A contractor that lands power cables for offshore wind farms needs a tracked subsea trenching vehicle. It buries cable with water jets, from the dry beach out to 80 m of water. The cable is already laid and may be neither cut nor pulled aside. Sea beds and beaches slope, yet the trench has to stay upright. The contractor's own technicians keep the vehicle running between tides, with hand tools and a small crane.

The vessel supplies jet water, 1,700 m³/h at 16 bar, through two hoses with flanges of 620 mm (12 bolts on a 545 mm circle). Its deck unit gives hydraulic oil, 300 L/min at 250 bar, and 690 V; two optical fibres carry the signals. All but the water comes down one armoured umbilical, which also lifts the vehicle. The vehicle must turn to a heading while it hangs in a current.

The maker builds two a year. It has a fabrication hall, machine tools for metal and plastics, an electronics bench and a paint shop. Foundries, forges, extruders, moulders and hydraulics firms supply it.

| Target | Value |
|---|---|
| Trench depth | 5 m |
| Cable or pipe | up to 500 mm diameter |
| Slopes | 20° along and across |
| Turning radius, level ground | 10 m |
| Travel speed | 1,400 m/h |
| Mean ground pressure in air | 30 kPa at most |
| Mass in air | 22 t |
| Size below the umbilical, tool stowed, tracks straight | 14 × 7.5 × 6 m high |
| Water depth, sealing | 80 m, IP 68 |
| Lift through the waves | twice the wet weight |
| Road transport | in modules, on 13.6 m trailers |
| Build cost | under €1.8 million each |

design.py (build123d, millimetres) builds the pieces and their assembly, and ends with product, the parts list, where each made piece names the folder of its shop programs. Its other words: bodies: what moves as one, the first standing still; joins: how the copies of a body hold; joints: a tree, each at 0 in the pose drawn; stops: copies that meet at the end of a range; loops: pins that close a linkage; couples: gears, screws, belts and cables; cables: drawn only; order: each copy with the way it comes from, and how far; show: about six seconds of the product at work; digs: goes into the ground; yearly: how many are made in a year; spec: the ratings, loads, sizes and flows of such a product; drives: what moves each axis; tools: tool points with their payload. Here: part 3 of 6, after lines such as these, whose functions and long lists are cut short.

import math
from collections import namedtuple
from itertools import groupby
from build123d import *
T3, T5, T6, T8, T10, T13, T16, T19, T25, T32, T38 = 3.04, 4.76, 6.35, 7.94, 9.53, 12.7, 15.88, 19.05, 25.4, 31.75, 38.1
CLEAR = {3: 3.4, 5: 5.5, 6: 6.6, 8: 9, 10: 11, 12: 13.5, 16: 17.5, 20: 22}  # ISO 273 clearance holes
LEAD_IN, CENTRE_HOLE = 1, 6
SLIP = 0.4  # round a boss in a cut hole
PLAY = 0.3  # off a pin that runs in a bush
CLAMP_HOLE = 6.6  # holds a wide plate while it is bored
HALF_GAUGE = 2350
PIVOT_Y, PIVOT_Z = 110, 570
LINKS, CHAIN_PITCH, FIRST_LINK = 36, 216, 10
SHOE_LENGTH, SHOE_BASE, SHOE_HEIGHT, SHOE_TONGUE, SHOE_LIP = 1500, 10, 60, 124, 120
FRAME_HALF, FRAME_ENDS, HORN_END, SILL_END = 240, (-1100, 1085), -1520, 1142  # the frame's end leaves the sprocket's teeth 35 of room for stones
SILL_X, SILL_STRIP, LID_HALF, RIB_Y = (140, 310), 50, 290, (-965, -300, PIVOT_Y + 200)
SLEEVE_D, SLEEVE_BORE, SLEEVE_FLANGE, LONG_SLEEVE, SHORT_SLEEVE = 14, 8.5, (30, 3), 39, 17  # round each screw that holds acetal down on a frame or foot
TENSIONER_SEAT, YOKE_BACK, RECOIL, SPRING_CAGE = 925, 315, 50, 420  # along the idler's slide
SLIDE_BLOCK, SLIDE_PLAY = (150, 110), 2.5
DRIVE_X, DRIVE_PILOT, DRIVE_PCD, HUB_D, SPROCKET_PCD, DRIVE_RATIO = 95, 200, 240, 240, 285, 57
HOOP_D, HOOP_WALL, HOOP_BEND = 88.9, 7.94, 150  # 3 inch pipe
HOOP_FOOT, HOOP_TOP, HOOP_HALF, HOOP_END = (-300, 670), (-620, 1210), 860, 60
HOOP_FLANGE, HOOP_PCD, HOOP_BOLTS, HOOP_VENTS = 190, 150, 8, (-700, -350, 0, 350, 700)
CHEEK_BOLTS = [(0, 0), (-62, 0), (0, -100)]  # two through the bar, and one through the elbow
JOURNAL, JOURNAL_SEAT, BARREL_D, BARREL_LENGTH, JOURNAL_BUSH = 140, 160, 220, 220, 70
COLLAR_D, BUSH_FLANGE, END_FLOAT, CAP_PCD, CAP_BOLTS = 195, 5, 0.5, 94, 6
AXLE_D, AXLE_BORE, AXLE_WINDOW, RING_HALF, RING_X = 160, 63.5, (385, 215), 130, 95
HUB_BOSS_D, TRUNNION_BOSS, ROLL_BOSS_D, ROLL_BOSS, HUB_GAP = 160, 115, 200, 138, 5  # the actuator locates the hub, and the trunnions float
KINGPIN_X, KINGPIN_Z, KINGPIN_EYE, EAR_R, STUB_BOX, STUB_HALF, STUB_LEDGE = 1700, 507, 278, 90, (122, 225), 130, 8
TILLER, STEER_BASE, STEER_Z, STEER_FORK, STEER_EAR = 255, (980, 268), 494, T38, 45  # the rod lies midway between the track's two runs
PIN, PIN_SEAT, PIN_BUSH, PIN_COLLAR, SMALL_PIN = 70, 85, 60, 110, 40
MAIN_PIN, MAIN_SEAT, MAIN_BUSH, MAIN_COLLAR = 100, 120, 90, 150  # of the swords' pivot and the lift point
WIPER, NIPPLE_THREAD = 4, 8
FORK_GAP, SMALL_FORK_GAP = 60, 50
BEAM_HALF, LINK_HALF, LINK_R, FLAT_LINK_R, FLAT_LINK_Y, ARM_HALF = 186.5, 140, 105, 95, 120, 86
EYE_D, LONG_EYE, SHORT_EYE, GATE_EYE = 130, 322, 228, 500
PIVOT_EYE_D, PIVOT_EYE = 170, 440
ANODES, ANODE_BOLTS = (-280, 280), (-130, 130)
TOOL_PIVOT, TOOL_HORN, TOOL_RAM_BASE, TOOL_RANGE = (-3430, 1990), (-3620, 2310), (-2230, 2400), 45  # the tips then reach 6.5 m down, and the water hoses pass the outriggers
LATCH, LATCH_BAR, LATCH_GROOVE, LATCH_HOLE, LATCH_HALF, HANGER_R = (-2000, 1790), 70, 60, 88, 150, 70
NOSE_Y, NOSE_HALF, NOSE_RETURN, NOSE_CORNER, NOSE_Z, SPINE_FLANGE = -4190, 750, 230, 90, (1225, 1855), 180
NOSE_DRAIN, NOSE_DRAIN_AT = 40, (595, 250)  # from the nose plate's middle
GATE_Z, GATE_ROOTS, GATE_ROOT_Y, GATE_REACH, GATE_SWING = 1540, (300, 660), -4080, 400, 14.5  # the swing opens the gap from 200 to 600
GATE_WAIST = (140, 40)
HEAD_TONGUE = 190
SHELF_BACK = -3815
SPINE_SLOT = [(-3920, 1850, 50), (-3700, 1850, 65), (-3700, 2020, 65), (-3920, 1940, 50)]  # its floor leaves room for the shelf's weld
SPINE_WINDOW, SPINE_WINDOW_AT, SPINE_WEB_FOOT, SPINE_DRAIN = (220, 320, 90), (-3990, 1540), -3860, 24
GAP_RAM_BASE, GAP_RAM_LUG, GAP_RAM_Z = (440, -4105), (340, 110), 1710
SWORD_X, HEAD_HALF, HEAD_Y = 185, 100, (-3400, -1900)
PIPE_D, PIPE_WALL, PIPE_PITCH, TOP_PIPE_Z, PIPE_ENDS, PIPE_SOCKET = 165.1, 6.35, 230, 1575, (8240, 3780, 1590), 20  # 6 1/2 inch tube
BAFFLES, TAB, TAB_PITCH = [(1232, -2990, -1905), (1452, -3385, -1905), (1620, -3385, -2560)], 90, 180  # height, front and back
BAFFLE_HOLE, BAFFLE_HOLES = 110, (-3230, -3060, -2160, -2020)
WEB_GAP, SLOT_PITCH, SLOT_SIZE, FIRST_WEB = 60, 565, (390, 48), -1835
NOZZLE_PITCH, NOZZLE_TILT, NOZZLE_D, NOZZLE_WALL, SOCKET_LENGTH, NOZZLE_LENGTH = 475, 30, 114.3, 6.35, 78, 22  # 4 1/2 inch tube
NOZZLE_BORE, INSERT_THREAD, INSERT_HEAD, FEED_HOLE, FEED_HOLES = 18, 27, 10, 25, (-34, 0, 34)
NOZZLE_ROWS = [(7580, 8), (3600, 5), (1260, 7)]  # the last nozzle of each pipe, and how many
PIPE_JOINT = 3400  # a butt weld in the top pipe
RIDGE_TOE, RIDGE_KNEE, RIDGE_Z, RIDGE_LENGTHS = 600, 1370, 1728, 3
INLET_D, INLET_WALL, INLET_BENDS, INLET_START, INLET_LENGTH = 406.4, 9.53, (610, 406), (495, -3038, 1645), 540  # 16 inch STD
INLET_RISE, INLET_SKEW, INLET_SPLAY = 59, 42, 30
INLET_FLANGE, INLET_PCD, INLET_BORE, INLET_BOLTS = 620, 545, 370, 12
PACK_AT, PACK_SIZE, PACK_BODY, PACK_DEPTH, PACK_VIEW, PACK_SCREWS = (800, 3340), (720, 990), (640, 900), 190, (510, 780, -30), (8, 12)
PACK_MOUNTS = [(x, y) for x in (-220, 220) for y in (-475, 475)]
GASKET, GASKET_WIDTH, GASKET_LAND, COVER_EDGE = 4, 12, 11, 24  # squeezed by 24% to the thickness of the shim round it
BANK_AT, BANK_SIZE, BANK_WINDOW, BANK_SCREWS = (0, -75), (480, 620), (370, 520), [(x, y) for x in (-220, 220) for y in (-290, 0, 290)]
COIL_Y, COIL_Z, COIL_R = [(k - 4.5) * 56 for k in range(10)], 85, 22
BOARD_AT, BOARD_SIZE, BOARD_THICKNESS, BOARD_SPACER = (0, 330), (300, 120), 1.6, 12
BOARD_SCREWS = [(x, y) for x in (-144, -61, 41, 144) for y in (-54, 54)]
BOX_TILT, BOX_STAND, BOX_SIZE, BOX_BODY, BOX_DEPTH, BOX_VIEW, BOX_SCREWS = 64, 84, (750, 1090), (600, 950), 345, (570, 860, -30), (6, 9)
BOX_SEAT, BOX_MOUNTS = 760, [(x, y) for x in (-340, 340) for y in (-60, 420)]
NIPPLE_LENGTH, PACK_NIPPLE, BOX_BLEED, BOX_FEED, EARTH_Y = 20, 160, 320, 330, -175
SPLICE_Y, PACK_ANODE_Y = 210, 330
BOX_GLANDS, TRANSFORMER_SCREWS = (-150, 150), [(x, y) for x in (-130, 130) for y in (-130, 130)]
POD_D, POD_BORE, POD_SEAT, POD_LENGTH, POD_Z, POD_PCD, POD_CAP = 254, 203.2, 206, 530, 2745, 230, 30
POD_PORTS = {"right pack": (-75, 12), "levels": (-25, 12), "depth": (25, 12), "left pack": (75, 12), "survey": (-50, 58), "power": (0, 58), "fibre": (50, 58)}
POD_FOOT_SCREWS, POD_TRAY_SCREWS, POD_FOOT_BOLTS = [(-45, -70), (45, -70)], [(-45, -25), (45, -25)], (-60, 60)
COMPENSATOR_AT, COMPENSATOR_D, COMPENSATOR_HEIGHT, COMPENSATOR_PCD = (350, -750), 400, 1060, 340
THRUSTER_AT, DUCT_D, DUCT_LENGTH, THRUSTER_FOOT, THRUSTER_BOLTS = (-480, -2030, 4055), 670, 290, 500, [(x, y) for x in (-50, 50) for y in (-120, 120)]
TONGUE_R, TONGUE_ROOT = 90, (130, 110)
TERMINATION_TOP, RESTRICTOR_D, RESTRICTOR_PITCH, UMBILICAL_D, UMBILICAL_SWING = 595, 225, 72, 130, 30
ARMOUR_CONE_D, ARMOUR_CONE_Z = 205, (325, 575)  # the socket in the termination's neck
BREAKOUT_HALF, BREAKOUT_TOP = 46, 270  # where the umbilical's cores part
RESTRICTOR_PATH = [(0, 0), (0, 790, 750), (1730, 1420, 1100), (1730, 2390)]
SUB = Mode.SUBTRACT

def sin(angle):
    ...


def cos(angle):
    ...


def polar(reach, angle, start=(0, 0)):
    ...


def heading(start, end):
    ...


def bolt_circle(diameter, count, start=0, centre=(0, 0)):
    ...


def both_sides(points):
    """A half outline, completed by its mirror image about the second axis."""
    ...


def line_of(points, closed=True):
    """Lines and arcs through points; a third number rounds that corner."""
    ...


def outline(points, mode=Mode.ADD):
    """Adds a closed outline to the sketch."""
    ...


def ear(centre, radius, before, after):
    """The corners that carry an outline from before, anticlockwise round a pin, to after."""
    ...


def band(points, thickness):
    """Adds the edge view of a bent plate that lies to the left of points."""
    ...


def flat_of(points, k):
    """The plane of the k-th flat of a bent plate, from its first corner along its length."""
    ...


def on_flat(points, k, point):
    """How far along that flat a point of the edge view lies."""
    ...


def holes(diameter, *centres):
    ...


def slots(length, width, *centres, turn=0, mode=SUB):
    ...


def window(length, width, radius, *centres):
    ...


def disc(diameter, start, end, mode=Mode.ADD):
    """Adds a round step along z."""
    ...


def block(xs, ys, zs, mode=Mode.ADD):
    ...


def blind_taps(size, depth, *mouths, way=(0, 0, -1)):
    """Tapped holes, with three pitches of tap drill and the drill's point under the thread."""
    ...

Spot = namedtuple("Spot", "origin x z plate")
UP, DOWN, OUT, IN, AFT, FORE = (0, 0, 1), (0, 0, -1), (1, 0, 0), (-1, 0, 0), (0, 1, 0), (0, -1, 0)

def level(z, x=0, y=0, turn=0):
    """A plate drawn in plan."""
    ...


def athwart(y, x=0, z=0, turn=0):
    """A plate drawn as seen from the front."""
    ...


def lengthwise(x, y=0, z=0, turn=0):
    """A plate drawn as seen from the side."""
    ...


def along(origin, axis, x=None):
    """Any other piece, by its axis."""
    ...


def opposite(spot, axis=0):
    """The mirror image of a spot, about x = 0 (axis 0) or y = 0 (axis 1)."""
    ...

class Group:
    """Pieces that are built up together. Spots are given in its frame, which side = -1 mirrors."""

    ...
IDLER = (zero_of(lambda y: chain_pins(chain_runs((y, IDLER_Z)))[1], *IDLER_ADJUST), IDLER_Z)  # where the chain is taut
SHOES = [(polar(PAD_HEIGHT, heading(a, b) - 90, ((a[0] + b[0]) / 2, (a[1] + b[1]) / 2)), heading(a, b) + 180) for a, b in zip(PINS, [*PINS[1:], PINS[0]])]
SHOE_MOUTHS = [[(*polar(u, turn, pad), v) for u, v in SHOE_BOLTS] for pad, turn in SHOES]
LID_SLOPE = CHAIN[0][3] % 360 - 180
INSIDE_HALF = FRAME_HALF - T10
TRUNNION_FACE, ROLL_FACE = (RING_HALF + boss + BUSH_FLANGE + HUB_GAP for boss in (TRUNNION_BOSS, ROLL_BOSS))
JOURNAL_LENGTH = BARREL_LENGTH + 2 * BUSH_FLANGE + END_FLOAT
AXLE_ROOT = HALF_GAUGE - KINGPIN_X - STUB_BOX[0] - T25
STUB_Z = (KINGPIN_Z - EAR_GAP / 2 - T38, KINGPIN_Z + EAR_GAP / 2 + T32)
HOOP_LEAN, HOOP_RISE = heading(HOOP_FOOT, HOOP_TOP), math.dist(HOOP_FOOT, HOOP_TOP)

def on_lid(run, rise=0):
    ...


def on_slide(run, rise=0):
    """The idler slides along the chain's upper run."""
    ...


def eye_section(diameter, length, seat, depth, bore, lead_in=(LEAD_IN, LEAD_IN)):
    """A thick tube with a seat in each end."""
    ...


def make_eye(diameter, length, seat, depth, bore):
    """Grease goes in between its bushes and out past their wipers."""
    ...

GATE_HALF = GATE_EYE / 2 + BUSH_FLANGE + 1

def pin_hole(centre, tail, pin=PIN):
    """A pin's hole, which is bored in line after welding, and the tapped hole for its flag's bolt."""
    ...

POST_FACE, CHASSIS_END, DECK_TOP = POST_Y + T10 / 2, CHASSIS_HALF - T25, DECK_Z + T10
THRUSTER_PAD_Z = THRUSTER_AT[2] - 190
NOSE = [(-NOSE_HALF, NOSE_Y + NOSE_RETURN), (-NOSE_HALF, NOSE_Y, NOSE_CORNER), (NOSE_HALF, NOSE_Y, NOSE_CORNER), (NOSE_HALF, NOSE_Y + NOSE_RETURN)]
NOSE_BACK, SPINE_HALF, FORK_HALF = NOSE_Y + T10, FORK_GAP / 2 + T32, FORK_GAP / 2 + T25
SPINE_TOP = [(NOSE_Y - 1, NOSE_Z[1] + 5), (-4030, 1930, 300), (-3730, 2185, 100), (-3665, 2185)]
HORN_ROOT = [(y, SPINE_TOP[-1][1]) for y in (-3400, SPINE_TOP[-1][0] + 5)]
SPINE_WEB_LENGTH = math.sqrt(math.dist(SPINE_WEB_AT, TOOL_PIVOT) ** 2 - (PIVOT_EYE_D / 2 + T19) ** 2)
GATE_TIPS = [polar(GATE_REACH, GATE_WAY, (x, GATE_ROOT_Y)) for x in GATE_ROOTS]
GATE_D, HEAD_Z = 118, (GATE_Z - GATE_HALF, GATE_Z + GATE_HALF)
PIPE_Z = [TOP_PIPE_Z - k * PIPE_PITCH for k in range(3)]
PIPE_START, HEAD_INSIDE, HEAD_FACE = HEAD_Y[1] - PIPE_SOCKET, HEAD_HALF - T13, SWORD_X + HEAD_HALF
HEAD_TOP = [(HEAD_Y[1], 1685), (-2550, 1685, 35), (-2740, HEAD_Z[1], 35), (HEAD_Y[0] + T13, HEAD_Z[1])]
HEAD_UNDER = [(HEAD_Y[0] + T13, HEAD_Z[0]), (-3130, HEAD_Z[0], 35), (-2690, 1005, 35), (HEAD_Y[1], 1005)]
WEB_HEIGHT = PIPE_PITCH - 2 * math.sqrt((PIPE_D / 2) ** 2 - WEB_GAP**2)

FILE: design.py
RIDGE_FOOT = TOP_PIPE_Z + (PIPE_PITCH - WEB_HEIGHT) / 2
RIDGE_RUN = (PIPE_ENDS[0] - RIDGE_KNEE) / RIDGE_LENGTHS
NOZZLES = [[last - k * NOZZLE_PITCH for k in range(count)] for last, count in NOZZLE_ROWS]
JET_WAY = (0, sin(NOZZLE_TILT), -cos(NOZZLE_TILT))
INLET_WAY = Vector(0, -cos(INLET_RISE), sin(INLET_RISE))
INLET_TURN = Vector(0, sin(INLET_RISE), cos(INLET_RISE)) * cos(INLET_SKEW) - Vector(sin(INLET_SKEW), 0, 0)


def make_nose_plate():
    with BuildPart() as part:
        with BuildSketch():
            band(NOSE, T10)
        extrude(amount=(NOSE_Z[1] - NOSE_Z[0]) / 2, both=True)
        with BuildSketch(flat_of(NOSE, 1)):
            x, z = NOSE_DRAIN_AT
            quarter = [(x, z), (x + NOSE_DRAIN, z), (x + NOSE_DRAIN, z - NOSE_DRAIN, NOSE_DRAIN), (x, z - NOSE_DRAIN)]
            for side, end in ((-1, -1), (-1, 1), (1, -1), (1, 1)):
                outline([(NOSE_HALF + side * p[0], end * p[1], *p[2:]) for p in quarter])
        extrude(amount=T10, mode=SUB)
    return part.part


def make_spine_plate():
    with BuildPart() as part:
        with BuildSketch():
            foot = GATE_Z - GATE_HALF - T25
            outline([(NOSE_BACK, foot), (SHELF_BACK, foot), *ear(TOOL_PIVOT, 135, (SHELF_BACK + 20, foot + 80), HORN_ROOT[0]), *SPINE_TOP[-2:0:-1],
                     polar((NOSE_BACK - SPINE_TOP[0][0]) / cos(heading(*SPINE_TOP[:2])), heading(*SPINE_TOP[:2]), SPINE_TOP[0])])
            holes(PIVOT_EYE_D + SLIP, TOOL_PIVOT)
            holes(80, (-3615, 2120))
            outline(SPINE_SLOT, mode=SUB)
            window(*SPINE_WINDOW, SPINE_WINDOW_AT)  # to weld and paint the inside
        extrude(amount=T32 / 2, both=True)
    return part.part


def make_spine_web():
    """Closes the spine to a box, from the lower tie to the pivot's eye, and is welded through to both plates; its foot has a drain."""
    with BuildPart() as part:
        with BuildSketch():
            Rectangle(SPINE_WEB_LENGTH, FORK_GAP, align=(Align.MIN, Align.CENTER))
            holes(SPINE_DRAIN, (0, 0))
        extrude(amount=T19 / 2, both=True)
    return part.part


def make_horn_lug():
    """A full butt weld joins it to the spine plate."""
    with BuildPart() as part:
        with BuildSketch():
            outline(ear(TOOL_HORN, 82, *HORN_ROOT))
            pin_hole(TOOL_HORN, 290)
        extrude(amount=T25 / 2, both=True)
    return part.part


def make_spine_flange():
    with BuildPart() as part:
        with BuildSketch():
            band(SPINE_TOP, T10)
        extrude(amount=SPINE_FLANGE / 2, both=True)
    return part.part


def make_nose_strap():
    with BuildPart() as part:
        with BuildSketch():
            Rectangle(SPINE_FLANGE, NOSE_Z[1] - NOSE_Z[0])
        extrude(amount=T6 / 2, both=True)
    return part.part


def make_nose_shelf():
    with BuildPart() as part:
        with BuildSketch():
            end = NOSE_HALF - T10
            outline([(SPINE_HALF, NOSE_BACK), (end, NOSE_BACK, NOSE_CORNER - T10), (end, NOSE_Y + NOSE_RETURN - 20), (GAP_RAM_BASE[0], SHELF_BACK - 20, 100), (SPINE_HALF, SHELF_BACK)])
            for x in GATE_ROOTS:
                pin_hole((x, GATE_ROOT_Y), 180)
                holes(CLAMP_HOLE, (x - 110, GATE_ROOT_Y - 60), (x - 110, GATE_ROOT_Y + 120))
            window(120, 120, 25, (GAP_RAM_BASE[0] - 10, NOSE_Y + NOSE_RETURN))  # for the gap cylinder's hoses
        extrude(amount=T25 / 2, both=True)
    return part.part


def make_shelf_tie():  # carries the shelves across between the spine plates
    with BuildPart() as part:
        with BuildSketch():
            outline(both_sides([(FORK_GAP / 2, NOSE_BACK), (FORK_GAP / 2, SHELF_BACK)]))
        extrude(amount=T25 / 2, both=True)
    return part.part


def make_gap_ram_lug():
    with BuildPart() as part:
        with BuildSketch():
            x = GAP_RAM_BASE[0]
            outline(ear(GAP_RAM_BASE, 42, (x + 70, NOSE_BACK), (x - 60, NOSE_BACK)))
            pin_hole(GAP_RAM_BASE, 290, SMALL_PIN)
        extrude(amount=T25 / 2, both=True)
    return part.part


def make_gate_eye():
    return make_eye(GATE_D, GATE_EYE, PIN_SEAT, PIN_BUSH, 76.2)


def gate_outline():
    """Waisted, to swing past the nose plate's edge."""
    (run, half), radius = GATE_WAIST, GATE_D / 2 + 19
    outline([*ear((0, 0), radius, (run, half, 100), (run, -half, 100)), *ear((GATE_REACH, 0), radius, (GATE_REACH - run, -half, 100), (GATE_REACH - run, half, 100))])


def make_gate_strap():
    with BuildPart() as part:
        with BuildSketch():
            gate_outline()
            holes(GATE_D + SLIP, (0, 0), (GATE_REACH, 0))
        extrude(amount=T25 / 2, both=True)
    return part.part


def make_gate_lever():
    with BuildPart() as part:
        with BuildSketch():
            gate_outline()
            outline(ear(GAP_RAM_LUG, 42, (GATE_REACH + 40, 35), (GAP_RAM_LUG[0] - 65, 35)))
            holes(GATE_D + SLIP, (0, 0), (GATE_REACH, 0))
            pin_hole(GAP_RAM_LUG, 235, SMALL_PIN)
        extrude(amount=T25 / 2, both=True)
    return part.part


GATE_STRAP_Z = GATE_Z - GATE_EYE / 2 + 5 + T25 / 2
GAP_FORK_Z = [GAP_RAM_Z + k * (SMALL_FORK_GAP + T25) / 2 for k in (-1, 1)]


def make_gate_web():
    with BuildPart() as part:
        with BuildSketch():
            start, end, foot, top = GATE_D / 2, GATE_REACH - GATE_D / 2, GATE_STRAP_Z + T25 / 2, GAP_FORK_Z[0] - T25 / 2
            outline([(start, foot), (end, foot), (end, top), (start, top)])
            holes(58, *[(GATE_REACH * 0.68, (foot + top) / 2 + k * 105) for k in (-1, 0, 1)])
        extrude(amount=T19 / 2, both=True)
    return part.part


def tabs_of(front, back):
    count = int((back - front) / TAB_PITCH)
    return [(front + back) / 2 + (k - (count - 1) / 2) * TAB_PITCH for k in range(count)]


def make_baffle(row):
    """Ties the head's walls together against 16 bar; its tabs go half way into the inner wall."""
    _, front, back = BAFFLES[row]
    with BuildPart() as part:
        with BuildSketch():
            outline([(-HEAD_INSIDE, front), (HEAD_INSIDE, front), (HEAD_INSIDE, back), (-HEAD_INSIDE, back)])
            with Locations(*[(-HEAD_INSIDE, y) for y in tabs_of(front, back)]):
                Rectangle(T13, TAB)
            holes(BAFFLE_HOLE, *[(0, y) for y in BAFFLE_HOLES if front + BAFFLE_HOLE < y])
        extrude(amount=T10 / 2, both=True)
    return part.part


def make_low_baffle():
    return make_baffle(0)


def make_middle_baffle():
    return make_baffle(1)


def make_top_baffle():
    return make_baffle(2)


def head_outline():
    front, back = HEAD_Y
    outline([(front, HEAD_Z[0]), *HEAD_UNDER[1:3], (back, HEAD_UNDER[3][1]), (back, HEAD_TOP[0][1]), *HEAD_TOP[1:3], (front, HEAD_Z[1])])


def make_head_inner():
    with BuildPart() as part:
        with BuildSketch():
            head_outline()
            with Locations((HEAD_Y[0], GATE_Z)):
                Rectangle(HEAD_TONGUE, 2 * GATE_HALF, align=(Align.MAX, Align.CENTER))  # stiffens the lugs against a side load on the sword
            for z, front, back in BAFFLES:
                with Locations(*[(y, z) for y in tabs_of(front, back)]):
                    Rectangle(TAB + 6, T10 + 6, mode=SUB)  # welded up and ground flush
        extrude(amount=T13 / 2, both=True)
    return part.part


def make_head_outer():
    with BuildPart() as part:
        with BuildSketch():
            head_outline()
            slots(440, 300, (-2570, 1330), turn=-6)  # under the inlet elbow
        extrude(amount=T13 / 2, both=True)
    return part.part


def make_head_top():
    with BuildPart() as part:
        with BuildSketch():
            band(HEAD_TOP, T13)
        extrude(amount=HEAD_INSIDE, both=True)
    return part.part


def make_head_under():
    with BuildPart() as part:
        with BuildSketch():
            band(HEAD_UNDER, T13)
        extrude(amount=HEAD_INSIDE, both=True)
    return part.part


def make_head_front():
    with BuildPart() as part:
        with BuildSketch():
            outline(both_sides([(HEAD_INSIDE, HEAD_Z[0]), (HEAD_INSIDE, HEAD_Z[1])]))
        extrude(amount=T13 / 2, both=True)
    return part.part


def make_head_back():
    with BuildPart() as part:
        with BuildSketch():
            outline(both_sides([(HEAD_HALF + 5, HEAD_UNDER[3][1] - 5), (HEAD_HALF + 5, HEAD_TOP[0][1] + 5)]))
            holes(PIPE_D + SLIP, *[(0, z) for z in PIPE_Z])
        extrude(amount=T13 / 2, both=True)
    return part.part


def make_latch_eye():
    with BuildPart() as part:
        with BuildSketch():
            outline(ear(LATCH, LATCH_HOLE / 2 + 40, (LATCH[0] + 95, HEAD_TOP[0][1]), (LATCH[0] - 95, HEAD_TOP[0][1])))
            holes(LATCH_HOLE, LATCH)
        extrude(amount=T25 / 2, both=True)
    return part.part


def make_head_lug():
    with BuildPart() as part:
        with BuildSketch():
            inner, (near, far) = SWORD_X - HEAD_HALF, GATE_TIPS
            outline([(inner, -3150), (inner, near[1] - 82, 70), *ear(far, 82, (far[0] - 100, far[1] - 82), (HEAD_FACE + 15, HEAD_Y[0] + 10)), (HEAD_FACE, -3330), (HEAD_FACE, -3150)])
            for tip in GATE_TIPS:
                pin_hole(tip, 150)
            holes(CLAMP_HOLE, (near[0], near[1] + 130), (near[0] + 120, near[1]), (far[0] - 120, far[1]), (far[0] - 70, far[1] + 100))
        extrude(amount=T25 / 2, both=True)
    return part.part


HEAD_BRACE = [(HEAD_FACE - 22, HEAD_Y[0] - 11), (465, -3550)]


def make_head_brace():
    with BuildPart() as part:
        with BuildSketch():
            band(HEAD_BRACE, T13)
        extrude(amount=GATE_HALF, both=True)
    return part.part


def pipe_ring(diameter, wall):
    Circle(diameter / 2)
    Circle(diameter / 2 - wall, mode=SUB)


def make_sword_pipe(row, start=PIPE_START):
    """Along z from its root; three holes toward x feed each nozzle."""
    with BuildPart() as part:
        with BuildSketch():
            pipe_ring(PIPE_D, PIPE_WALL)
        extrude(amount=PIPE_ENDS[row] - start)
        with BuildSketch(Plane.YZ):
            with Locations(*[(0, y + run - start) for y in NOZZLES[row] for run in FEED_HOLES]):
                Circle(FEED_HOLE / 2)
        extrude(amount=PIPE_D, mode=SUB)
    return part.part


def make_top_pipe():
    with BuildPart() as part:
        with BuildSketch():
            pipe_ring(PIPE_D, PIPE_WALL)
        extrude(amount=PIPE_JOINT - PIPE_START)
    return part.part


def make_tip_pipe():
    return make_sword_pipe(0, PIPE_JOINT)


def make_middle_pipe():
    return make_sword_pipe(1)


def make_bottom_pipe():
    return make_sword_pipe(2)


def make_pipe_plug():
    with BuildPart() as part:
        with BuildSketch():
            Circle(PIPE_D / 2 - 2)
        extrude(amount=T10 / 2, both=True)
    return part.part


def sword_web_outline(count):
    Rectangle(count * SLOT_PITCH, WEB_HEIGHT, align=(Align.MIN, Align.CENTER))
    window(*SLOT_SIZE, 12, *[((k + 0.5) * SLOT_PITCH, 0) for k in range(count)])


def make_short_web():
    with BuildPart() as part:
        with BuildSketch():
            sword_web_outline(3)
        extrude(amount=T5 / 2, both=True)
    return part.part


def make_long_web():
    with BuildPart() as part:
        with BuildSketch():
            sword_web_outline(4)
        extrude(amount=T5 / 2, both=True)
    return part.part


def make_ridge_toe():
    with BuildPart() as part:
        with BuildSketch():
            outline([(RIDGE_TOE, RIDGE_FOOT), (RIDGE_KNEE, RIDGE_FOOT), (RIDGE_KNEE, RIDGE_Z), (RIDGE_TOE, RIDGE_FOOT + 30)])
        extrude(amount=T5 / 2, both=True)
    return part.part


def make_ridge_side():
    with BuildPart() as part:
        with BuildSketch():
            Rectangle(RIDGE_RUN, RIDGE_Z - RIDGE_FOOT, align=(Align.CENTER, Align.MIN))
        extrude(amount=T5 / 2, both=True)
    return part.part


def make_ridge_cap():
    with BuildPart() as part:
        with BuildSketch():
            Rectangle(PIPE_D, RIDGE_RUN)
        extrude(amount=T5 / 2, both=True)
    return part.part


SADDLE = Plane((-PIPE_D / 2 * sin(NOZZLE_TILT), 0, PIPE_D / 2 * cos(NOZZLE_TILT)), x_dir=AFT, z_dir=(cos(NOZZLE_TILT), 0, sin(NOZZLE_TILT)))


def make_nozzle_socket():
    """Its saddle fits the pipe, which lies along SADDLE's z, and is welded all round from outside."""
    with BuildPart() as part:
        with BuildSketch(Plane.XY.offset(-SOCKET_LENGTH)):
            pipe_ring(NOZZLE_D, NOZZLE_WALL)
        extrude(amount=SOCKET_LENGTH + NOZZLE_D / 2)
        with BuildSketch(SADDLE):
            Circle(PIPE_D / 2)
        extrude(amount=PIPE_D, both=True, mode=SUB)
    return part.part


def make_nozzle():
    """Caps the socket, and takes the jet insert."""
    with BuildPart() as part:
        with BuildSketch(Plane.XZ):
            bore, rim = INSERT_THREAD / 2, NOZZLE_D / 2 - 1.5
            outline([(bore, 0), (rim, 0), (rim, 6), (rim - 22, NOZZLE_LENGTH), (bore, NOZZLE_LENGTH)])
        revolve(axis=Axis.Z)
    return part.part


def make_jet_insert():
    with BuildPart() as part:
        with BuildSketch():
            RegularPolygon(18, 6, major_radius=False)
        extrude(amount=INSERT_HEAD)
        disc(INSERT_THREAD, -NOZZLE_LENGTH, 0)
        disc(NOZZLE_BORE, -NOZZLE_LENGTH, INSERT_HEAD, SUB)
    return part.part

def make_sweep_elbow(side):
    """Turns aft and inward from the inlet pipe, and is trimmed to the head's face."""
    with BuildPart() as part:
        start, turn = Vector(INLET_START), INLET_TURN
        with BuildSketch(Plane(start, x_dir=turn, z_dir=INLET_WAY)):
            pipe_ring(INLET_D, INLET_WALL)
        revolve(axis=Axis(start + turn * INLET_BENDS[0], turn.cross(INLET_WAY)), revolution_arc=90)
        split(bisect_by=Plane.YZ.offset(HEAD_FACE))
        if side < 0:
            mirror(about=Plane.YZ, mode=Mode.REPLACE)
    return part.part


def make_left_elbow():
    return make_sweep_elbow(1)


def make_right_elbow():
    return make_sweep_elbow(-1)


def make_inlet_pipe():
    with BuildPart() as part:
        with BuildSketch():
            pipe_ring(INLET_D, INLET_WALL)
        extrude(amount=INLET_LENGTH)
    return part.part


def make_inlet_elbow():
    with BuildPart() as part:
        with BuildSketch():
            pipe_ring(INLET_D, INLET_WALL)
        revolve(axis=Axis((INLET_BENDS[1], 0, 0), AFT), revolution_arc=INLET_SPLAY)
    return part.part


def make_inlet_flange():
    with BuildPart() as part:
        with BuildSketch():
            Circle(INLET_FLANGE / 2)
            holes(INLET_BORE, (0, 0))
            holes(25, *bolt_circle(INLET_PCD, INLET_BOLTS))  # 26 on the mating hose flange
        extrude(amount=T32 / 2, both=True)
    return part.part


# ---------------------------------------------------------------- valve packs and termination box: z outward from the back
def round_a_cover(size, counts):
    """Evenly spaced screws along a cover's edge."""
    xs, ys = ([(k / (n - 1) - 0.5) * (span - 2 * COVER_EDGE) for k in range(n)] for span, n in zip(size, counts))
    return [(x, y) for x in xs for y in ys if x in (xs[0], xs[-1]) or y in (ys[0], ys[-1])]


PACK_RING, BOX_RING = round_a_cover(PACK_SIZE, PACK_SCREWS), round_a_cover(BOX_SIZE, BOX_SCREWS)
PACK_PORTS = [(y + k * 27, 50 + k * 75) for y in range(-380, 380, 65) for k in (0, 1)]
BOX_SIDE = [(BOX_BODY[0] / 2, BOX_DEPTH), (BOX_BODY[0] / 2, 190, 20), (BOX_BODY[0] / 2 - 45, T10 + 1.2)]
PACK_MOUTH, BOX_MOUTH = [span - 2 * T25 for span in PACK_BODY], [span - 10 for span in BOX_BODY]
PACK_SEAL, BOX_SEAL = ([span - 2 * (COVER_EDGE + GASKET_LAND) for span in size] for size in (PACK_SIZE, BOX_SIZE))
BANK_SEAL, BANK_Z = [span + 2 * (GASKET_WIDTH + 6) for span in BANK_WINDOW], T25 + T3
POD_FOOT_Y = POD_LENGTH / 2 + POD_CAP + 45


def shifted(points, by):
    return [(x + by[0], y + by[1]) for x, y in points]


def make_pack_back():
    with BuildPart() as part:
        with BuildSketch():
            RectangleRounded(PACK_BODY[0], PACK_SIZE[1] + 10, 10)
            window(*BANK_WINDOW, 15, BANK_AT)
            holes(12, *PACK_MOUNTS)
        extrude(amount=T25 / 2, both=True)
        blind_taps(10, 16, *[(*p, T25 / 2) for p in shifted(BANK_SCREWS, BANK_AT)])
        blind_taps(3, 9, *[(*p, T25 / 2) for p in shifted(BOARD_SCREWS, BOARD_AT)])
        blind_taps(8, 14, (0, PACK_ANODE_Y, -T25 / 2), way=UP)
    return part.part


def make_pack_side():
    """Its blind tapped holes are spare ports, to be drilled through when needed."""
    with BuildPart() as part:
        with BuildSketch():
            Rectangle(PACK_BODY[1], PACK_DEPTH - T25, align=(Align.CENTER, Align.MIN))
        extrude(amount=T25 / 2, both=True)
        blind_taps(16, 11, *[(*p, T25 / 2) for p in PACK_PORTS])
    return part.part


def make_pack_end():
    with BuildPart() as part:
        with BuildSketch():
            Rectangle(PACK_BODY[0] - 2 * T25, PACK_DEPTH - T25, align=(Align.CENTER, Align.MIN))
            holes(24, (-100, 70), (0, 70), (100, 70))
            holes(8, (0, PACK_NIPPLE - T25))
        extrude(amount=T13 / 2, both=True)
    return part.part


def cover_outline(size, screws, hole):
    RectangleRounded(*size, 8)
    holes(hole, *screws)


def make_gasket(size):
    """It lies close inside the screws, where a bulging cover lifts least."""
    with BuildPart() as part:
        with BuildSketch():
            RectangleRounded(*size, 15 + GASKET_WIDTH)
            window(*[span - 2 * GASKET_WIDTH for span in size], 15)
        extrude(amount=GASKET / 2, both=True)
    return part.part


def make_shim(size, screws, gasket):
    """Takes the screws' force, and holds the gasket in."""
    with BuildPart() as part:
        with BuildSketch():
            cover_outline(size, screws, CLEAR[10])
            window(*gasket, 15 + GASKET_WIDTH)
        extrude(amount=T3 / 2, both=True)
    return part.part


def make_pack_flange():
    with BuildPart() as part:
        with BuildSketch():
            cover_outline(PACK_SIZE, PACK_RING, 10)
            window(*PACK_MOUTH, 15)
        extrude(amount=T25 / 2, both=True)
    return part.part


def make_pack_gasket():
    return make_gasket(PACK_SEAL)


def make_pack_shim():
    return make_shim(PACK_SIZE, PACK_RING, PACK_SEAL)


def make_bank_gasket():
    return make_gasket(BANK_SEAL)


def make_bank_shim():
    return make_shim(BANK_SIZE, BANK_SCREWS, BANK_SEAL)


def make_pack_window():
    with BuildPart() as part:
        with BuildSketch():
            cover_outline(PACK_SIZE, PACK_RING, CLEAR[10] + 1)
        extrude(amount=20 / 2, both=True)
    return part.part


def make_pack_frame():
    with BuildPart() as part:
        with BuildSketch():
            cover_outline(PACK_SIZE, PACK_RING, CLEAR[10])
            window(*PACK_VIEW[:2], 6, (0, PACK_VIEW[2]))
        extrude(amount=T6 / 2, both=True)
    return part.part


def make_valve_bank():  # its ports face the window in the pack's back
    with BuildPart() as part:
        Box(*BANK_SIZE, 20, align=(Align.CENTER, Align.CENTER, Align.MIN))
        block((-110, 110), (-285, 285), (20, 130))
        with BuildSketch(Plane.YZ):
            with Locations(*[(y, COIL_Z) for y in COIL_Y]):
                Circle(COIL_R)
        extrude(amount=185, both=True)
        with Locations(*BANK_SCREWS):
            disc(CLEAR[10], 0, 20, SUB)
    return part.part


def make_valve_board():
    with BuildPart() as part:
        with BuildSketch():
            Rectangle(*BOARD_SIZE)
            holes(3.2, *BOARD_SCREWS)
        extrude(amount=BOARD_THICKNESS)
    return part.part


def make_board_spacer():
    with BuildPart() as part:
        disc(6, 0, BOARD_SPACER)
        disc(3.2, 0, BOARD_SPACER, SUB)
    return part.part


def make_connector():
    with BuildPart() as part:
        with BuildSketch():
            RegularPolygon(16, 6, major_radius=False)
        extrude(amount=12)
        disc(24, -12, 0)
        disc(28, 12, 50)
    return part.part


def make_oil_nipple():
    with BuildPart() as part:
        with BuildSketch():
            RegularPolygon(7, 6, major_radius=False)
        extrude(amount=8)
        disc(8, -9, 0)
        disc(10, 8, NIPPLE_LENGTH)
    return part.part


def make_hose_nipple():  # open both ways
    with BuildPart() as part:
        add(make_oil_nipple())
        disc(4.5, -9, NIPPLE_LENGTH, SUB)
    return part.part


def make_box_back():
    with BuildPart() as part:
        with BuildSketch():
            Rectangle(BOX_BODY[0] - 70, BOX_BODY[1] + 2 * T10)
            with Locations(*[(0, y) for x, y in BOX_MOUNTS if x > 0]):
                RectangleRounded(2 * BOX_MOUNTS[-1][0] + 60, 70, 20)
            holes(CLEAR[12], *BOX_MOUNTS)
            holes(8, (0, BOX_FEED))
        extrude(amount=T10 / 2, both=True)
    return part.part


def make_box_side():
    with BuildPart() as part:
        with BuildSketch():
            band(BOX_SIDE, T5)
        extrude(amount=BOX_BODY[1] / 2, both=True)
    return part.part


def box_end_outline():
    outline(both_sides([(BOX_BODY[0] / 2 + 10, T10), (BOX_BODY[0] / 2 + 25, 190), (BOX_BODY[0] / 2 + 25, BOX_DEPTH)]))


def make_box_top():
    with BuildPart() as part:
        with BuildSketch():
            box_end_outline()
            holes(8, (0, BOX_BLEED))
        extrude(amount=T10 / 2, both=True)
    return part.part


def make_box_bottom():
    with BuildPart() as part:
        with BuildSketch():
            box_end_outline()
            holes(63.5, *[(x, 200) for x in BOX_GLANDS])
        extrude(amount=T10 / 2, both=True)
    return part.part


def make_box_flange():
    with BuildPart() as part:
        with BuildSketch():
            cover_outline(BOX_SIZE, BOX_RING, 10)
            window(*BOX_MOUTH, 15)
        extrude(amount=T19 / 2, both=True)
    return part.part


def make_box_gasket():
    return make_gasket(BOX_SEAL)


def make_box_shim():
    return make_shim(BOX_SIZE, BOX_RING, BOX_SEAL)


def make_box_window():
    with BuildPart() as part:
        with BuildSketch():
            cover_outline(BOX_SIZE, BOX_RING, CLEAR[10] + 1)
        extrude(amount=20 / 2, both=True)
    return part.part


def make_box_frame():
    with BuildPart() as part:
        with BuildSketch():
            cover_outline(BOX_SIZE, BOX_RING, CLEAR[10])
            window(*BOX_VIEW[:2], 6, (0, BOX_VIEW[2]))
        extrude(amount=T10 / 2, both=True)
    return part.part


def make_transformer_rail():  # keeps the screws out of the box's wall
    with BuildPart() as part:
        with BuildSketch():
            RectangleRounded(50, 480, 8)
            holes(10, *[(0, y) for x, y in TRANSFORMER_SCREWS if x > 0])
            holes(6, (0, EARTH_Y), (0, SPLICE_Y))
        extrude(amount=T13 / 2, both=True)
    return part.part


def make_earth_lug():
    with BuildPart() as part:
        with BuildSketch():
            outline(ear((0, 0), 6, (22, 3), (22, -3)))
            holes(6.4, (0, 0))
        extrude(amount=1.2)
        block((12, 22), (-3, 3), (0, 6))
    return part.part


def make_transformer():
    with BuildPart() as part:
        block((-150, 150), (-150, 150), (0, 10))
        block((-105, 105), (-150, 150), (10, 200))
        with BuildSketch(Plane.XY.offset(45)):
            with Locations((0, -100), (0, 0), (0, 100)):
                RectangleRounded(230, 88, 30)
        extrude(amount=120)
        with Locations(*TRANSFORMER_SCREWS):
            disc(CLEAR[10], 0, 10, SUB)
    return part.part


def make_splice_tray():
    with BuildPart() as part:
        block((-145, 145), (-15, 15), (0, 4))
        block((-110, 110), (-50, 50), (0, 25))
        with Locations(*[(x, 0) for x in RAILS]):
            disc(CLEAR[6], 0, 4, SUB)
    return part.part


def make_gland():
    with BuildPart() as part:
        disc(63, -22, 0)
        disc(95, 0, 55)
        with BuildSketch(Plane.XY.offset(55)):
            RegularPolygon(37.5, 6, major_radius=False)
        extrude(amount=60)
        disc(60, 115, 135)
        disc(24.2, -22, 135, SUB)
    return part.part


def make_gland_nut():
    with BuildPart() as part:
        with BuildSketch():
            RegularPolygon(37.5, 6, major_radius=False)
            holes(63, (0, 0))
        extrude(amount=10)
    return part.part


# ---------------------------------------------------------------- one-atmosphere pod
POD_RING, POD_SPIGOT, POD_GROOVE = bolt_circle(POD_PCD, 6, 30), 24, (198, 6.6)  # a 5 cord is squeezed by 20% and fills 74% of it
POD_LEAD_IN = (1.8, 5)  # 20 degrees, its mouth wider than the ring
POD_FOOT = [(POD_FOOT_SCREWS[0][1] + 25, 0), (DECK_TOP - POD_Z, 0, T6 + 12), (DECK_TOP - POD_Z, 75)]
POD_TRAY = [(-45, -470), (-45, 0, 2 * T3 + 1), (-10, 0)]
POD_UNITS, POD_UNIT_SCREWS = {"Fuse unit": -95, "Controller": -245, "Attitude sensor": -405}, (-55, 55)


def make_pod_tube():
    with BuildPart() as part:
        with BuildSketch(Plane.XZ):
            eye_section(POD_D - 2, POD_LENGTH, POD_SEAT, POD_SPIGOT, POD_BORE, POD_LEAD_IN)
        revolve(axis=Axis.Z)
        for end in (-1, 1):
            blind_taps(8, 20, *[(*p, end * POD_LENGTH / 2) for p in POD_RING], way=(0, 0, -end))
    return part.part


def pod_cap_section():
    rim, spigot, root, width = POD_D / 2 - 1, POD_SEAT / 2 - 0.1, POD_GROOVE[0] / 2, POD_GROOVE[1]
    near, far = (-POD_SPIGOT + width) / 2, (-POD_SPIGOT - width) / 2
    outline([(0, -POD_SPIGOT), (spigot - LEAD_IN, -POD_SPIGOT), (spigot, LEAD_IN - POD_SPIGOT), (spigot, far), (root, far), (root, near), (spigot, near), (spigot, 0), (rim, 0), (rim, POD_CAP - LEAD_IN), (rim - LEAD_IN, POD_CAP), (0, POD_CAP)])


def make_pod_blank_cap():
    with BuildPart() as part:
        with BuildSketch(Plane.XZ):
            pod_cap_section()
        revolve(axis=Axis.Z)
        with Locations(*POD_RING):
            disc(CLEAR[8], 0, POD_CAP, SUB)
        blind_taps(8, 18, *[(*p, POD_CAP) for p in [*POD_FOOT_SCREWS, (0, 0)]])
    return part.part


def make_pod_port_cap():
    with BuildPart() as part:
        with BuildSketch(Plane.XZ):
            pod_cap_section()
        revolve(axis=Axis.Z)
        with Locations(*POD_RING):
            disc(CLEAR[8], 0, POD_CAP, SUB)
        with Locations(*POD_PORTS.values()):
            disc(24, -POD_SPIGOT, POD_CAP, SUB)
        blind_taps(8, 18, *[(*p, POD_CAP) for p in POD_FOOT_SCREWS])
        blind_taps(6, 14, *[(*p, -POD_SPIGOT) for p in POD_TRAY_SCREWS], way=UP)
    return part.part


def make_pod_seal():
    with BuildPart() as part:
        Torus(POD_GROOVE[0] / 2 + 2.5, 2.5)
    return part.part


def make_pod_foot():
    with BuildPart() as part:
        with BuildSketch():
            band(POD_FOOT, -T6)
        extrude(amount=80, both=True)
        with BuildSketch(flat_of(POD_FOOT, 0)):
            with Locations(*[(on_flat(POD_FOOT, 0, (y, 0)), x) for x, y in POD_FOOT_SCREWS]):
                Circle(CLEAR[8] / 2)
            with Locations((on_flat(POD_FOOT, 0, (-POD_PCD / 2, 0)), 0)):
                Circle(16 / 2)
        extrude(amount=-T6, mode=SUB)
        with BuildSketch(flat_of(POD_FOOT, 1)):
            with Locations(*[(POD_FOOT_Y - POD_LENGTH / 2 - POD_CAP, x) for x in POD_FOOT_BOLTS]):
                Circle(CLEAR[8] / 2)
        extrude(amount=-T6, mode=SUB)
    return part.part


def make_pod_tray():
    with BuildPart() as part:
        with BuildSketch():
            band(POD_TRAY, -T3)
        extrude(amount=70, both=True)
        with BuildSketch(flat_of(POD_TRAY, 0)):
            with Locations(*[(on_flat(POD_TRAY, 0, (0, z)), x) for z in POD_UNITS.values() for x in POD_UNIT_SCREWS]):
                Circle(3 / 2)
        extrude(amount=-T3, mode=SUB)
        with BuildSketch(flat_of(POD_TRAY, 1)):
            with Locations(*[(on_flat(POD_TRAY, 1, (y, 0)), x) for x, y in POD_TRAY_SCREWS]):
                Circle(CLEAR[6] / 2)
        extrude(amount=-T3, mode=SUB)
    return part.part


def make_pod_unit(length, height):
    with BuildPart() as part:
        block((-63, 63), (-20, 20), (0, 4))
        block((-47, 47), (-length / 2, length / 2), (0, height))
        with Locations(*[(x, 0) for x in POD_UNIT_SCREWS]):
            disc(CLEAR[3], 0, 4, SUB)
    return part.part


def make_fuse_unit():
    return make_pod_unit(100, 60)


def make_controller():
    return make_pod_unit(150, 90)


def make_attitude_sensor():
    return make_pod_unit(120, 80)


def make_depth_sensor():
    with BuildPart() as part:
        with BuildSketch():
            RegularPolygon(16, 6, major_radius=False)
        extrude(amount=14)
        disc(24, -20, 0)
        disc(22, 14, 30)
    return part.part


# ---------------------------------------------------------------- bought equipment
COMPENSATOR_BANDS = (760, 985)


def make_compensator():
    with BuildPart() as part:
        with BuildSketch(Plane.XZ):
            rim, top = COMPENSATOR_D / 2, COMPENSATOR_HEIGHT
            outline([(0, 0), (rim - 5, 0), (rim - 5, 20), (130, 20), (130, 560), (rim - 10, 600), (rim - 10, 860), (rim, 860), (rim, 900), (rim - 10, 900), (rim - 10, top, 40), (0, top)])
            with Locations(*[(rim - 10, z) for z in COMPENSATOR_BANDS]):
                Rectangle(8, 28, mode=SUB)
        revolve(axis=Axis.Z)
        with PolarLocations(rim - 2, 12, 15):
            disc(26, 860, 900)
            with Locations((2, 0, 0)):
                disc(14, 850, 908)
        with Locations(*bolt_circle(COMPENSATOR_PCD, 4, 45)):
            disc(CLEAR[8], 0, 20, SUB)
    return part.part


def make_compensator_band():
    with BuildPart() as part:
        disc(COMPENSATOR_D - 8, -14, 14)
        disc(COMPENSATOR_D - 28, -14, 14, SUB)
    return part.part


def make_anode():
    with BuildPart() as part:
        block((-25, 25), (-155, 155), (0, 6))
        with BuildSketch():
            RectangleRounded(150, 200, 20)
        extrude(amount=110, taper=6)
        with Locations(*[(0, y) for y in ANODE_BOLTS]):
            disc(CLEAR[12], 0, 6, SUB)
    return part.part


def make_flat_anode():  # on a steel strap
    with BuildPart() as part:
        block((-160, 160), (-15, 15), (0, 5))
        with BuildSketch():
            RectangleRounded(250, 160, 20)
        extrude(amount=45, taper=10)
    return part.part


def make_disc_anode():
    with BuildPart() as part:
        disc(70, 0, 25)
        disc(CLEAR[8], 0, 25, SUB)
        disc(18, 8, 25, SUB)
    return part.part


PROPELLER_Z, THRUSTER_HUB, DUCT_BORE = 130, 150, 590


def thruster_struts(mode):
    """Their ends are let into the duct's wall."""
    with Locations((0, 0, PROPELLER_Z + 75)):
        with PolarLocations(0, 2, 45, 180):
            Box(DUCT_BORE + 30, 14, 45, align=(Align.CENTER, Align.CENTER, Align.MIN), mode=mode)


def make_thruster_duct():
    with BuildPart() as part:
        with BuildSketch(Plane.XZ):
            rim, bore = DUCT_D / 2, DUCT_BORE / 2
            outline([(rim - 10, 0, 4), (rim, 0, 4), (rim + 6, DUCT_LENGTH / 2, 900), (rim - 4, DUCT_LENGTH, 4), (rim - 14, DUCT_LENGTH, 4), (bore, DUCT_LENGTH - 35), (bore, 90, 150)])
        revolve(axis=Axis.Z)
        thruster_struts(SUB)
    return part.part


def make_thruster_motor():
    """Its x points up."""
    with BuildPart() as part:
        drop = THRUSTER_PAD_Z - THRUSTER_AT[2]
        thruster_struts(Mode.ADD)
        disc(THRUSTER_HUB, PROPELLER_Z + 61, 640)
        block((drop + 20, 0), (-45, 45), (THRUSTER_FOOT - 70, THRUSTER_FOOT + 70))
        block((drop, drop + 20), (-145, 145), (THRUSTER_FOOT - 80, THRUSTER_FOOT + 80))
        with BuildSketch(Plane.XZ):
            outline([(110, 620, 15), (130, 700, 15), (5, 930, 15), (-60, 905), (-100, 935, 10), (-165, 880, 10), (-190, 700, 15), (-90, 620, 15)])
        extrude(amount=85, both=True)
        disc(50.1, PROPELLER_Z + 61, 400, SUB)
        with BuildSketch(Plane.YZ.offset(drop)):
            with Locations(*[(y, THRUSTER_FOOT + x) for x, y in THRUSTER_BOLTS]):
                Circle(CLEAR[16] / 2)
        extrude(amount=20, mode=SUB)
    return part.part


def make_propeller():
    with BuildPart() as blade:
        for reach, chord, pitch in ((30, 100, 50), (160, 230, 27), (DUCT_BORE / 2, 330, 17)):
            with BuildSketch(Plane((reach, 0, PROPELLER_Z), x_dir=FORE, z_dir=OUT)):
                SlotOverall(chord, 12, rotation=pitch)
        loft()
        with BuildSketch():
            pipe_ring(DUCT_BORE + 200, 106)
        extrude(amount=DUCT_LENGTH, mode=SUB)
    with BuildPart() as part:
        with BuildSketch(Plane.XZ):
            outline([(0, 0), (8, 0), (62, 65, 90), (62, PROPELLER_Z + 60), (25, PROPELLER_Z + 60), (25, 399), (0, 399)])
        revolve(axis=Axis.Z)
        with PolarLocations(0, 3, 20):
            add(blade.part)
    return part.part


def make_termination():
    """The vehicle hangs on it; the umbilical's armour cone seats in its neck."""
    with BuildPart() as part:
        with BuildSketch(Plane.XZ):
            top, bore = TERMINATION_TOP, UMBILICAL_D / 2 + 5
            outline([(0, 105), (165, 105, 15), (165, 230, 200), (122, 420, 200), (122, top - 100), (153, top - 100, 8), (153, top - 25, 15), (120, top), (bore, top),
                     (bore, ARMOUR_CONE_Z[1]), (ARMOUR_CONE_D / 2, ARMOUR_CONE_Z[0]), (105, 260), (105, 140), (0, 140)])
        revolve(axis=Axis.Z)
        with BuildSketch(Plane.XZ):
            outline(ear((0, 0), TONGUE_R, (-TONGUE_ROOT[0], TONGUE_ROOT[1]), TONGUE_ROOT))
            holes(MAIN_PIN, (0, 0))
        extrude(amount=FLAT_LINK_Y - 1, both=True)
        with BuildSketch(Plane.YZ):
            with Locations((0, 230)):
                SlotOverall(170, 120, rotation=90)
        extrude(amount=200, both=True, mode=SUB)
        block((-BREAKOUT_HALF, BREAKOUT_HALF), (-65, 65), (130, BREAKOUT_TOP))
    return part.part


def make_armour_cone():  # both layers of the umbilical's armour wires, splayed and cast in socketing resin
    with BuildPart() as part:
        with BuildSketch(Plane.XZ):
            (foot, top), bore = ARMOUR_CONE_Z, UMBILICAL_D / 2
            outline([(bore, foot), (ARMOUR_CONE_D / 2, foot), (bore + 5, top), (bore, top)])
        revolve(axis=Axis.Z)
    return part.part


def make_bend_restrictor():
    with BuildPart() as part:
        path = line_of(RESTRICTOR_PATH, closed=False)
        with BuildSketch(Plane.ZX):
            Circle(RESTRICTOR_D / 2 - 25)
        sweep(path=path)
        steps = [(k + 0.5) * RESTRICTOR_PITCH / path.length for k in range(int(path.length / RESTRICTOR_PITCH))]
        with BuildSketch(*[Plane(path @ share, z_dir=path % share) for share in steps]):
            Circle(RESTRICTOR_D / 2)
        extrude(amount=26, both=True)
        with BuildSketch(Plane.ZX):
            Circle(UMBILICAL_D / 2 + 5)
        sweep(path=path, mode=SUB)
    return part.part


def make_bend_stiffener():
    with BuildPart() as part:
        with BuildSketch(Plane.XZ):
            bore = UMBILICAL_D / 2 + 1
            outline([(bore, 0), (110, 0), (105, 120), (95, 140), (bore + 12, 620), (bore, 620)])
        revolve(axis=Axis.Z)
    return part.part

# ---------------------------------------------------------------- standard fasteners
HEXAGON = {8: (13, 5.3, 6.8), 10: (16, 6.4, 8.4), 12: (18, 7.5, 10.8), 16: (24, 10, 14.8), 20: (30, 12.5, 18)}  # across flats, head, nut
SOCKET = {3: (5.5, 2.5), 5: (8.5, 4), 6: (10, 5), 8: (13, 6), 10: (16, 8), 16: (24, 14), 20: (30, 17)}  # head, key
WASHER = {16: (17, 30, 3)}  # bore, outside, thickness


def make_bolt(size, length):  # ISO 4017
    with BuildPart() as part:
        with BuildSketch():
            RegularPolygon(HEXAGON[size][0] / 2, 6, major_radius=False)
        extrude(amount=HEXAGON[size][1])
        disc(size, -length, 0)
    return part.part


def make_screw(size, length):  # ISO 4762
    with BuildPart() as part:
        disc(SOCKET[size][0], 0, size)
        disc(size, -length, 0)
        with BuildSketch(Plane.XY.offset(size)):
            RegularPolygon(SOCKET[size][1] / 2, 6, major_radius=False)
        extrude(amount=-0.55 * size, mode=SUB)
    return part.part


def make_nut(size):  # ISO 4032
    with BuildPart() as part:
        with BuildSketch():
            RegularPolygon(HEXAGON[size][0] / 2, 6, major_radius=False)
            holes(size, (0, 0))
        extrude(amount=HEXAGON[size][2])
    return part.part


def make_washer(size):  # ISO 7089
    with BuildPart() as part:
        bore, outside, thickness = WASHER[size]
        disc(outside, 0, thickness)
        disc(bore, 0, thickness, SUB)
    return part.part


# ---------------------------------------------------------------- layout of a track unit
JOINTS, LOOPS, COUPLES, STOPS, DRIVES, PORTS = [], [], [], [], [], {}


def joint(name, on, moves, at, axis, kind="hinge", **more):
    JOINTS.append({"name": name, "type": kind, "on": on, "moves": moves, "at": at, "axis": axis, **more})


def turning(group, axis):
    """An axis of rotation, so that mirrored joints turn in mirror image."""
    return [v * group.side for v in group.way(axis)]


def sealed_bush(group, kind, seat, mouth, way):
    bush = group.put(f"{kind} bush", along(mouth, way), way, 110, press=seat)
    group.put(f"{kind} wiper", along(Vector(mouth) + Vector(way) * (BUSH_FLANGE - WIPER), way), way, 20, press=bush)


def grease_nipple(group, centre, way, diameter):
    group.put("Grease nipple", along(Vector(centre) + Vector(way) * (diameter / 2), way), way, 10)


def bush_pair(group, kind, eye, spot, diameter, length):
    """spot: the eye's own, whose x points to its grease hole."""
    for end in (1, -1):
        way = Vector(spot.z) * end
        sealed_bush(group, kind, eye, Vector(spot.origin) + way * (length / 2), way)
    grease_nipple(group, spot.origin, spot.x, diameter)


SLIDE, OFF_SLIDE = Vector(0, *polar(1, LID_SLOPE)), Vector(0, *polar(1, LID_SLOPE + 90))


def track_frame(tag, place):
    frame = Group(f"{tag} track frame", f"{tag} track", *place, reach=700)
    side_x, sill_x = FRAME_HALF - T10 / 2, sum(SILL_X) / 2
    inner = frame.put("Frame inner side", lengthwise(-side_x))
    walls = [frame.put(piece, athwart(y), OUT, weld=inner) for piece, y in (("Trunnion bulkhead", PIVOT_Y - TRUNNION_FACE - T25 / 2), ("Actuator bulkhead", PIVOT_Y + ROLL_FACE + T25 / 2))]
    seat = frame.put("Tensioner bulkhead", Spot((0, *on_slide(TENSIONER_SEAT + T32 / 2)), OUT, -SLIDE, True), OUT, weld=inner)
    outer = frame.put("Frame outer side", lengthwise(side_x), OUT, weld=[*walls, seat])
    sides = {-1: inner, 1: outer}
    end = frame.put("Frame end", athwart(FRAME_ENDS[1] + T25 / 2), AFT, weld=[inner, outer])
    sills = {k: frame.put("Frame sill", lengthwise(k * sill_x), DOWN, weld=[sides[k], end, *walls]) for k in sides}
    lid = frame.put("Frame lid", Spot((0, *on_lid(0, -T10 / 2)), SLIDE, OFF_SLIDE, True), UP, weld=[inner, outer, end])
    plate = frame.put("Drive plate", lengthwise(DRIVE_X + T32 / 2), AFT, weld=end)
    frame.put("Drive gusset", [level(z, DRIVE_X + T32, FRAME_ENDS[1] + T25) for z in (360, 630)], OUT, weld=[plate, end])
    for k, side in sides.items():
        flip = (lambda spot: spot) if k > 0 else opposite
        way = (k, 0, 0)
        horn = frame.put("Idler horn", lengthwise(k * side_x), FORE, weld=side)
        frame.put("Horn sill", lengthwise(k * sill_x), FORE, weld=horn)
        frame.put("Slide plate", lengthwise(k * (FRAME_HALF + T10 / 2), *IDLER, LID_SLOPE), way, weld=horn)
        guides = [on_slide(0, up * ((SLIDE_BLOCK[1] + T13) / 2 + play)) for up, play in ((-1, SLIDE_PLAY), (1, PLAY))]
        frame.put("Idler guide", [flip(Spot((INSIDE_HALF, *at), IN, -OFF_SLIDE, True)) for at in guides], -SLIDE, weld=horn)
        frame.put("Sill strip", lengthwise(k * (FRAME_HALF + T6 / 2)), way, weld=[side, sills[k]])
        for rib, y in zip(("Frame front rib", "Frame short rib", "Frame rear rib"), RIB_Y):
            frame.put(rib, flip(athwart(y)), way, weld=[side, sills[k]])
        frame.put("Hoop pad", lengthwise(k * (FRAME_HALF + T19 / 2), *HOOP_FOOT, HOOP_LEAN), way, weld=side)
    frame.put("Axle boss", along((FRAME_HALF, PIVOT_Y, PIVOT_Z), OUT, UP), OUT, weld=outer)
    frame.put("Flat anode", along((FRAME_HALF, FRAME_ENDS[1] - 190, PIVOT_Z), OUT, AFT), OUT, weld=outer)
    return frame

def pitch_hub(tag, place):
    hub = Group(f"{tag} pitch hub", f"{tag} hub", *place, reach=350)
    spot, inboard = along((0, 0, PIVOT_Z), OUT, UP), T19 / 2 - RING_X
    barrel = hub.put("Barrel", spot)
    rings = [hub.put("Stop ring", lengthwise(inboard - T25 / 2, 0, PIVOT_Z), IN, weld=barrel), hub.put("Hub ring", lengthwise(RING_X, 0, PIVOT_Z), OUT, weld=barrel)]
    stops = hub.put("Pitch stop", [lengthwise(inboard - T25 - T38 / 2, 0, PIVOT_Z, turn) for turn in (0, 180)], IN, weld=rings[0])
    bosses = []
    for k, piece, kind, diameter, length, grease in ((-1, "Trunnion boss", "Pivot", HUB_BOSS_D, TRUNNION_BOSS, MAIN_BUSH + 5), (1, "Roll boss", "Journal", ROLL_BOSS_D, ROLL_BOSS, JOURNAL_BUSH + 10)):
        plate = hub.put("Hub plate", athwart(k * (RING_HALF - T19 / 2), 0, PIVOT_Z), (0, k, 0), weld=rings)
        boss = hub.put(piece, along((0, k * RING_HALF, PIVOT_Z), (0, k, 0), UP), (0, k, 0), weld=[plate, *rings] if k > 0 else plate)
        bosses.append((boss, k, kind, diameter, RING_HALF + length, grease))
    bush_pair(hub, "Journal", barrel, spot, BARREL_D, BARREL_LENGTH)
    for boss, k, kind, diameter, mouth, grease in bosses:
        sealed_bush(hub, kind, boss, (0, k * mouth, PIVOT_Z), (0, k, 0))
        grease_nipple(hub, (0, k * (mouth - grease), PIVOT_Z), UP, diameter)
    return hub, stops[0], boss


def steering_knuckle(tag, place):
    """A fork round the eye in the leg's foot."""
    knuckle = Group(f"{tag} steering knuckle", f"{tag} stub", *place)
    x = KINGPIN_X - HALF_GAUGE
    plate = knuckle.put("Axle plate", lengthwise(-AXLE_ROOT - T25 / 2, 0, KINGPIN_Z))
    axle = knuckle.put("Stub axle", along((0, 0, PIVOT_Z), OUT, UP), OUT, weld=plate)
    sides = [knuckle.put("Stub side", athwart(k * (STUB_HALF - T19 / 2), x + sum(STUB_BOX) / 2, KINGPIN_Z), (0, k, 0), weld=plate) for k in (-1, 1)]
    ears = [knuckle.put(piece, level(z, x), way, weld=[plate, *sides]) for piece, z, way in (("Lower ear", STUB_Z[0] + T38 / 2, DOWN), ("Upper ear", STUB_Z[1] - T32 / 2, UP))]
    saddle = knuckle.put("Axle saddle", lengthwise(x + STUB_BOX[1] + T25 / 2), OUT, weld=[axle, *sides, *ears])
    knuckle.put("Tiller plate", [level(STEER_Z + k * (STEER_FORK + T25) / 2, x) for k in (-1, 1)], AFT, weld=[sides[1], saddle])
    arm = knuckle.put("Pitch arm", lengthwise(-(JOURNAL_LENGTH + T38) / 2, 0, PIVOT_Z), OUT, weld=axle)
    return knuckle, arm


def sleeved_screws(group, mouths, way, sleeve="Long sleeve", length=LONG_SLEEVE, screw="Screw M8x50"):
    """Each screw clamps its sleeve on the steel, and the sleeve's flange keeps the plastic down."""
    group.put(sleeve, [along(mouth, way) for mouth in mouths], way, length + 10)
    group.bolt(screw, [Vector(mouth) + Vector(way) * (length + SLEEVE_FLANGE[1]) for mouth in mouths], way)


def lay_shoes(track, row, from_side):
    turn = SHOES[row[0]][1]
    outward = (0, *polar(1, turn + 90))
    track.put("Shoe", [lengthwise(0, *SHOES[k][0], turn) for k in row], *((OUT, SHOE_LENGTH + 50) if from_side else (outward, 120)))
    track.bolt("Screw M16x40", [(v, *polar(SHOE_BASE, turn + 90, (y, z))) for k in row for y, z, v in SHOE_MOUTHS[k]], outward)


LAST_SHOES = [k for k, ((y, z), _) in enumerate(SHOES) if z > PIVOT_Z and abs(y - PIVOT_Y) < CHAIN_PITCH]  # they go on after the kingpin


HOOP = Vector(0, *polar(1, HOOP_LEAN)), Vector(0, *polar(1, HOOP_LEAN + 90)), Vector(0, *HOOP_TOP)


def hoop_elbows(track, tag, place):
    (lean, across, top), foot = HOOP, Vector(0, *HOOP_FOOT)
    for k, name in ((1, "outer"), (-1, "inner")):
        elbow, way = Group(f"{tag} {name} hoop elbow", track.body, *place, reach=300), Vector(k, 0, 0)
        pipe = elbow.put("Hoop elbow", Spot(foot, way, way.cross(lean), True))
        elbow.put("Hoop flange", lengthwise(k * (FRAME_HALF + T19 + T13 / 2), *HOOP_FOOT, HOOP_LEAN), -way, weld=pipe)
        for face in (across, -across):
            elbow.put("Hoop cheek", Spot(top + way * HOOP_HALF + face * ((HOOP_D + T10) / 2), way, way.cross(lean), True), face, weld=pipe)
        track.take(elbow, way)
        for p in bolt_circle(HOOP_PCD, HOOP_BOLTS, HOOP_LEAN, HOOP_FOOT):
            track.bolt("Bolt M10x30", [(k * (FRAME_HALF + T19 + T13), *p)], way, then=[way * 300])


def hoop_bar(track, tag, place):
    lean, across, top = HOOP
    cross = Group(f"{tag} hoop bar", track.body, *place, reach=100)
    bar = cross.put("Hoop bar", along(top, OUT, lean))
    for k in (1, -1):
        cross.put("Hoop cap", along(top + Vector(k * (HOOP_HALF + HOOP_END), 0, 0), (k, 0, 0)), (k, 0, 0), weld=bar)
    track.take(cross, lean, 300)
    ends = [top + Vector(k * (HOOP_HALF + run), 0, 0) + lean * rise for k in (1, -1) for run, rise in CHEEK_BOLTS]
    track.bolt("Bolt M16x130", [end - across * (HOOP_D / 2 + T10) for end in ends], -across)
    track.put("Nut M16", [along(end + across * (HOOP_D / 2 + T10), across) for end in ends], across, 50)
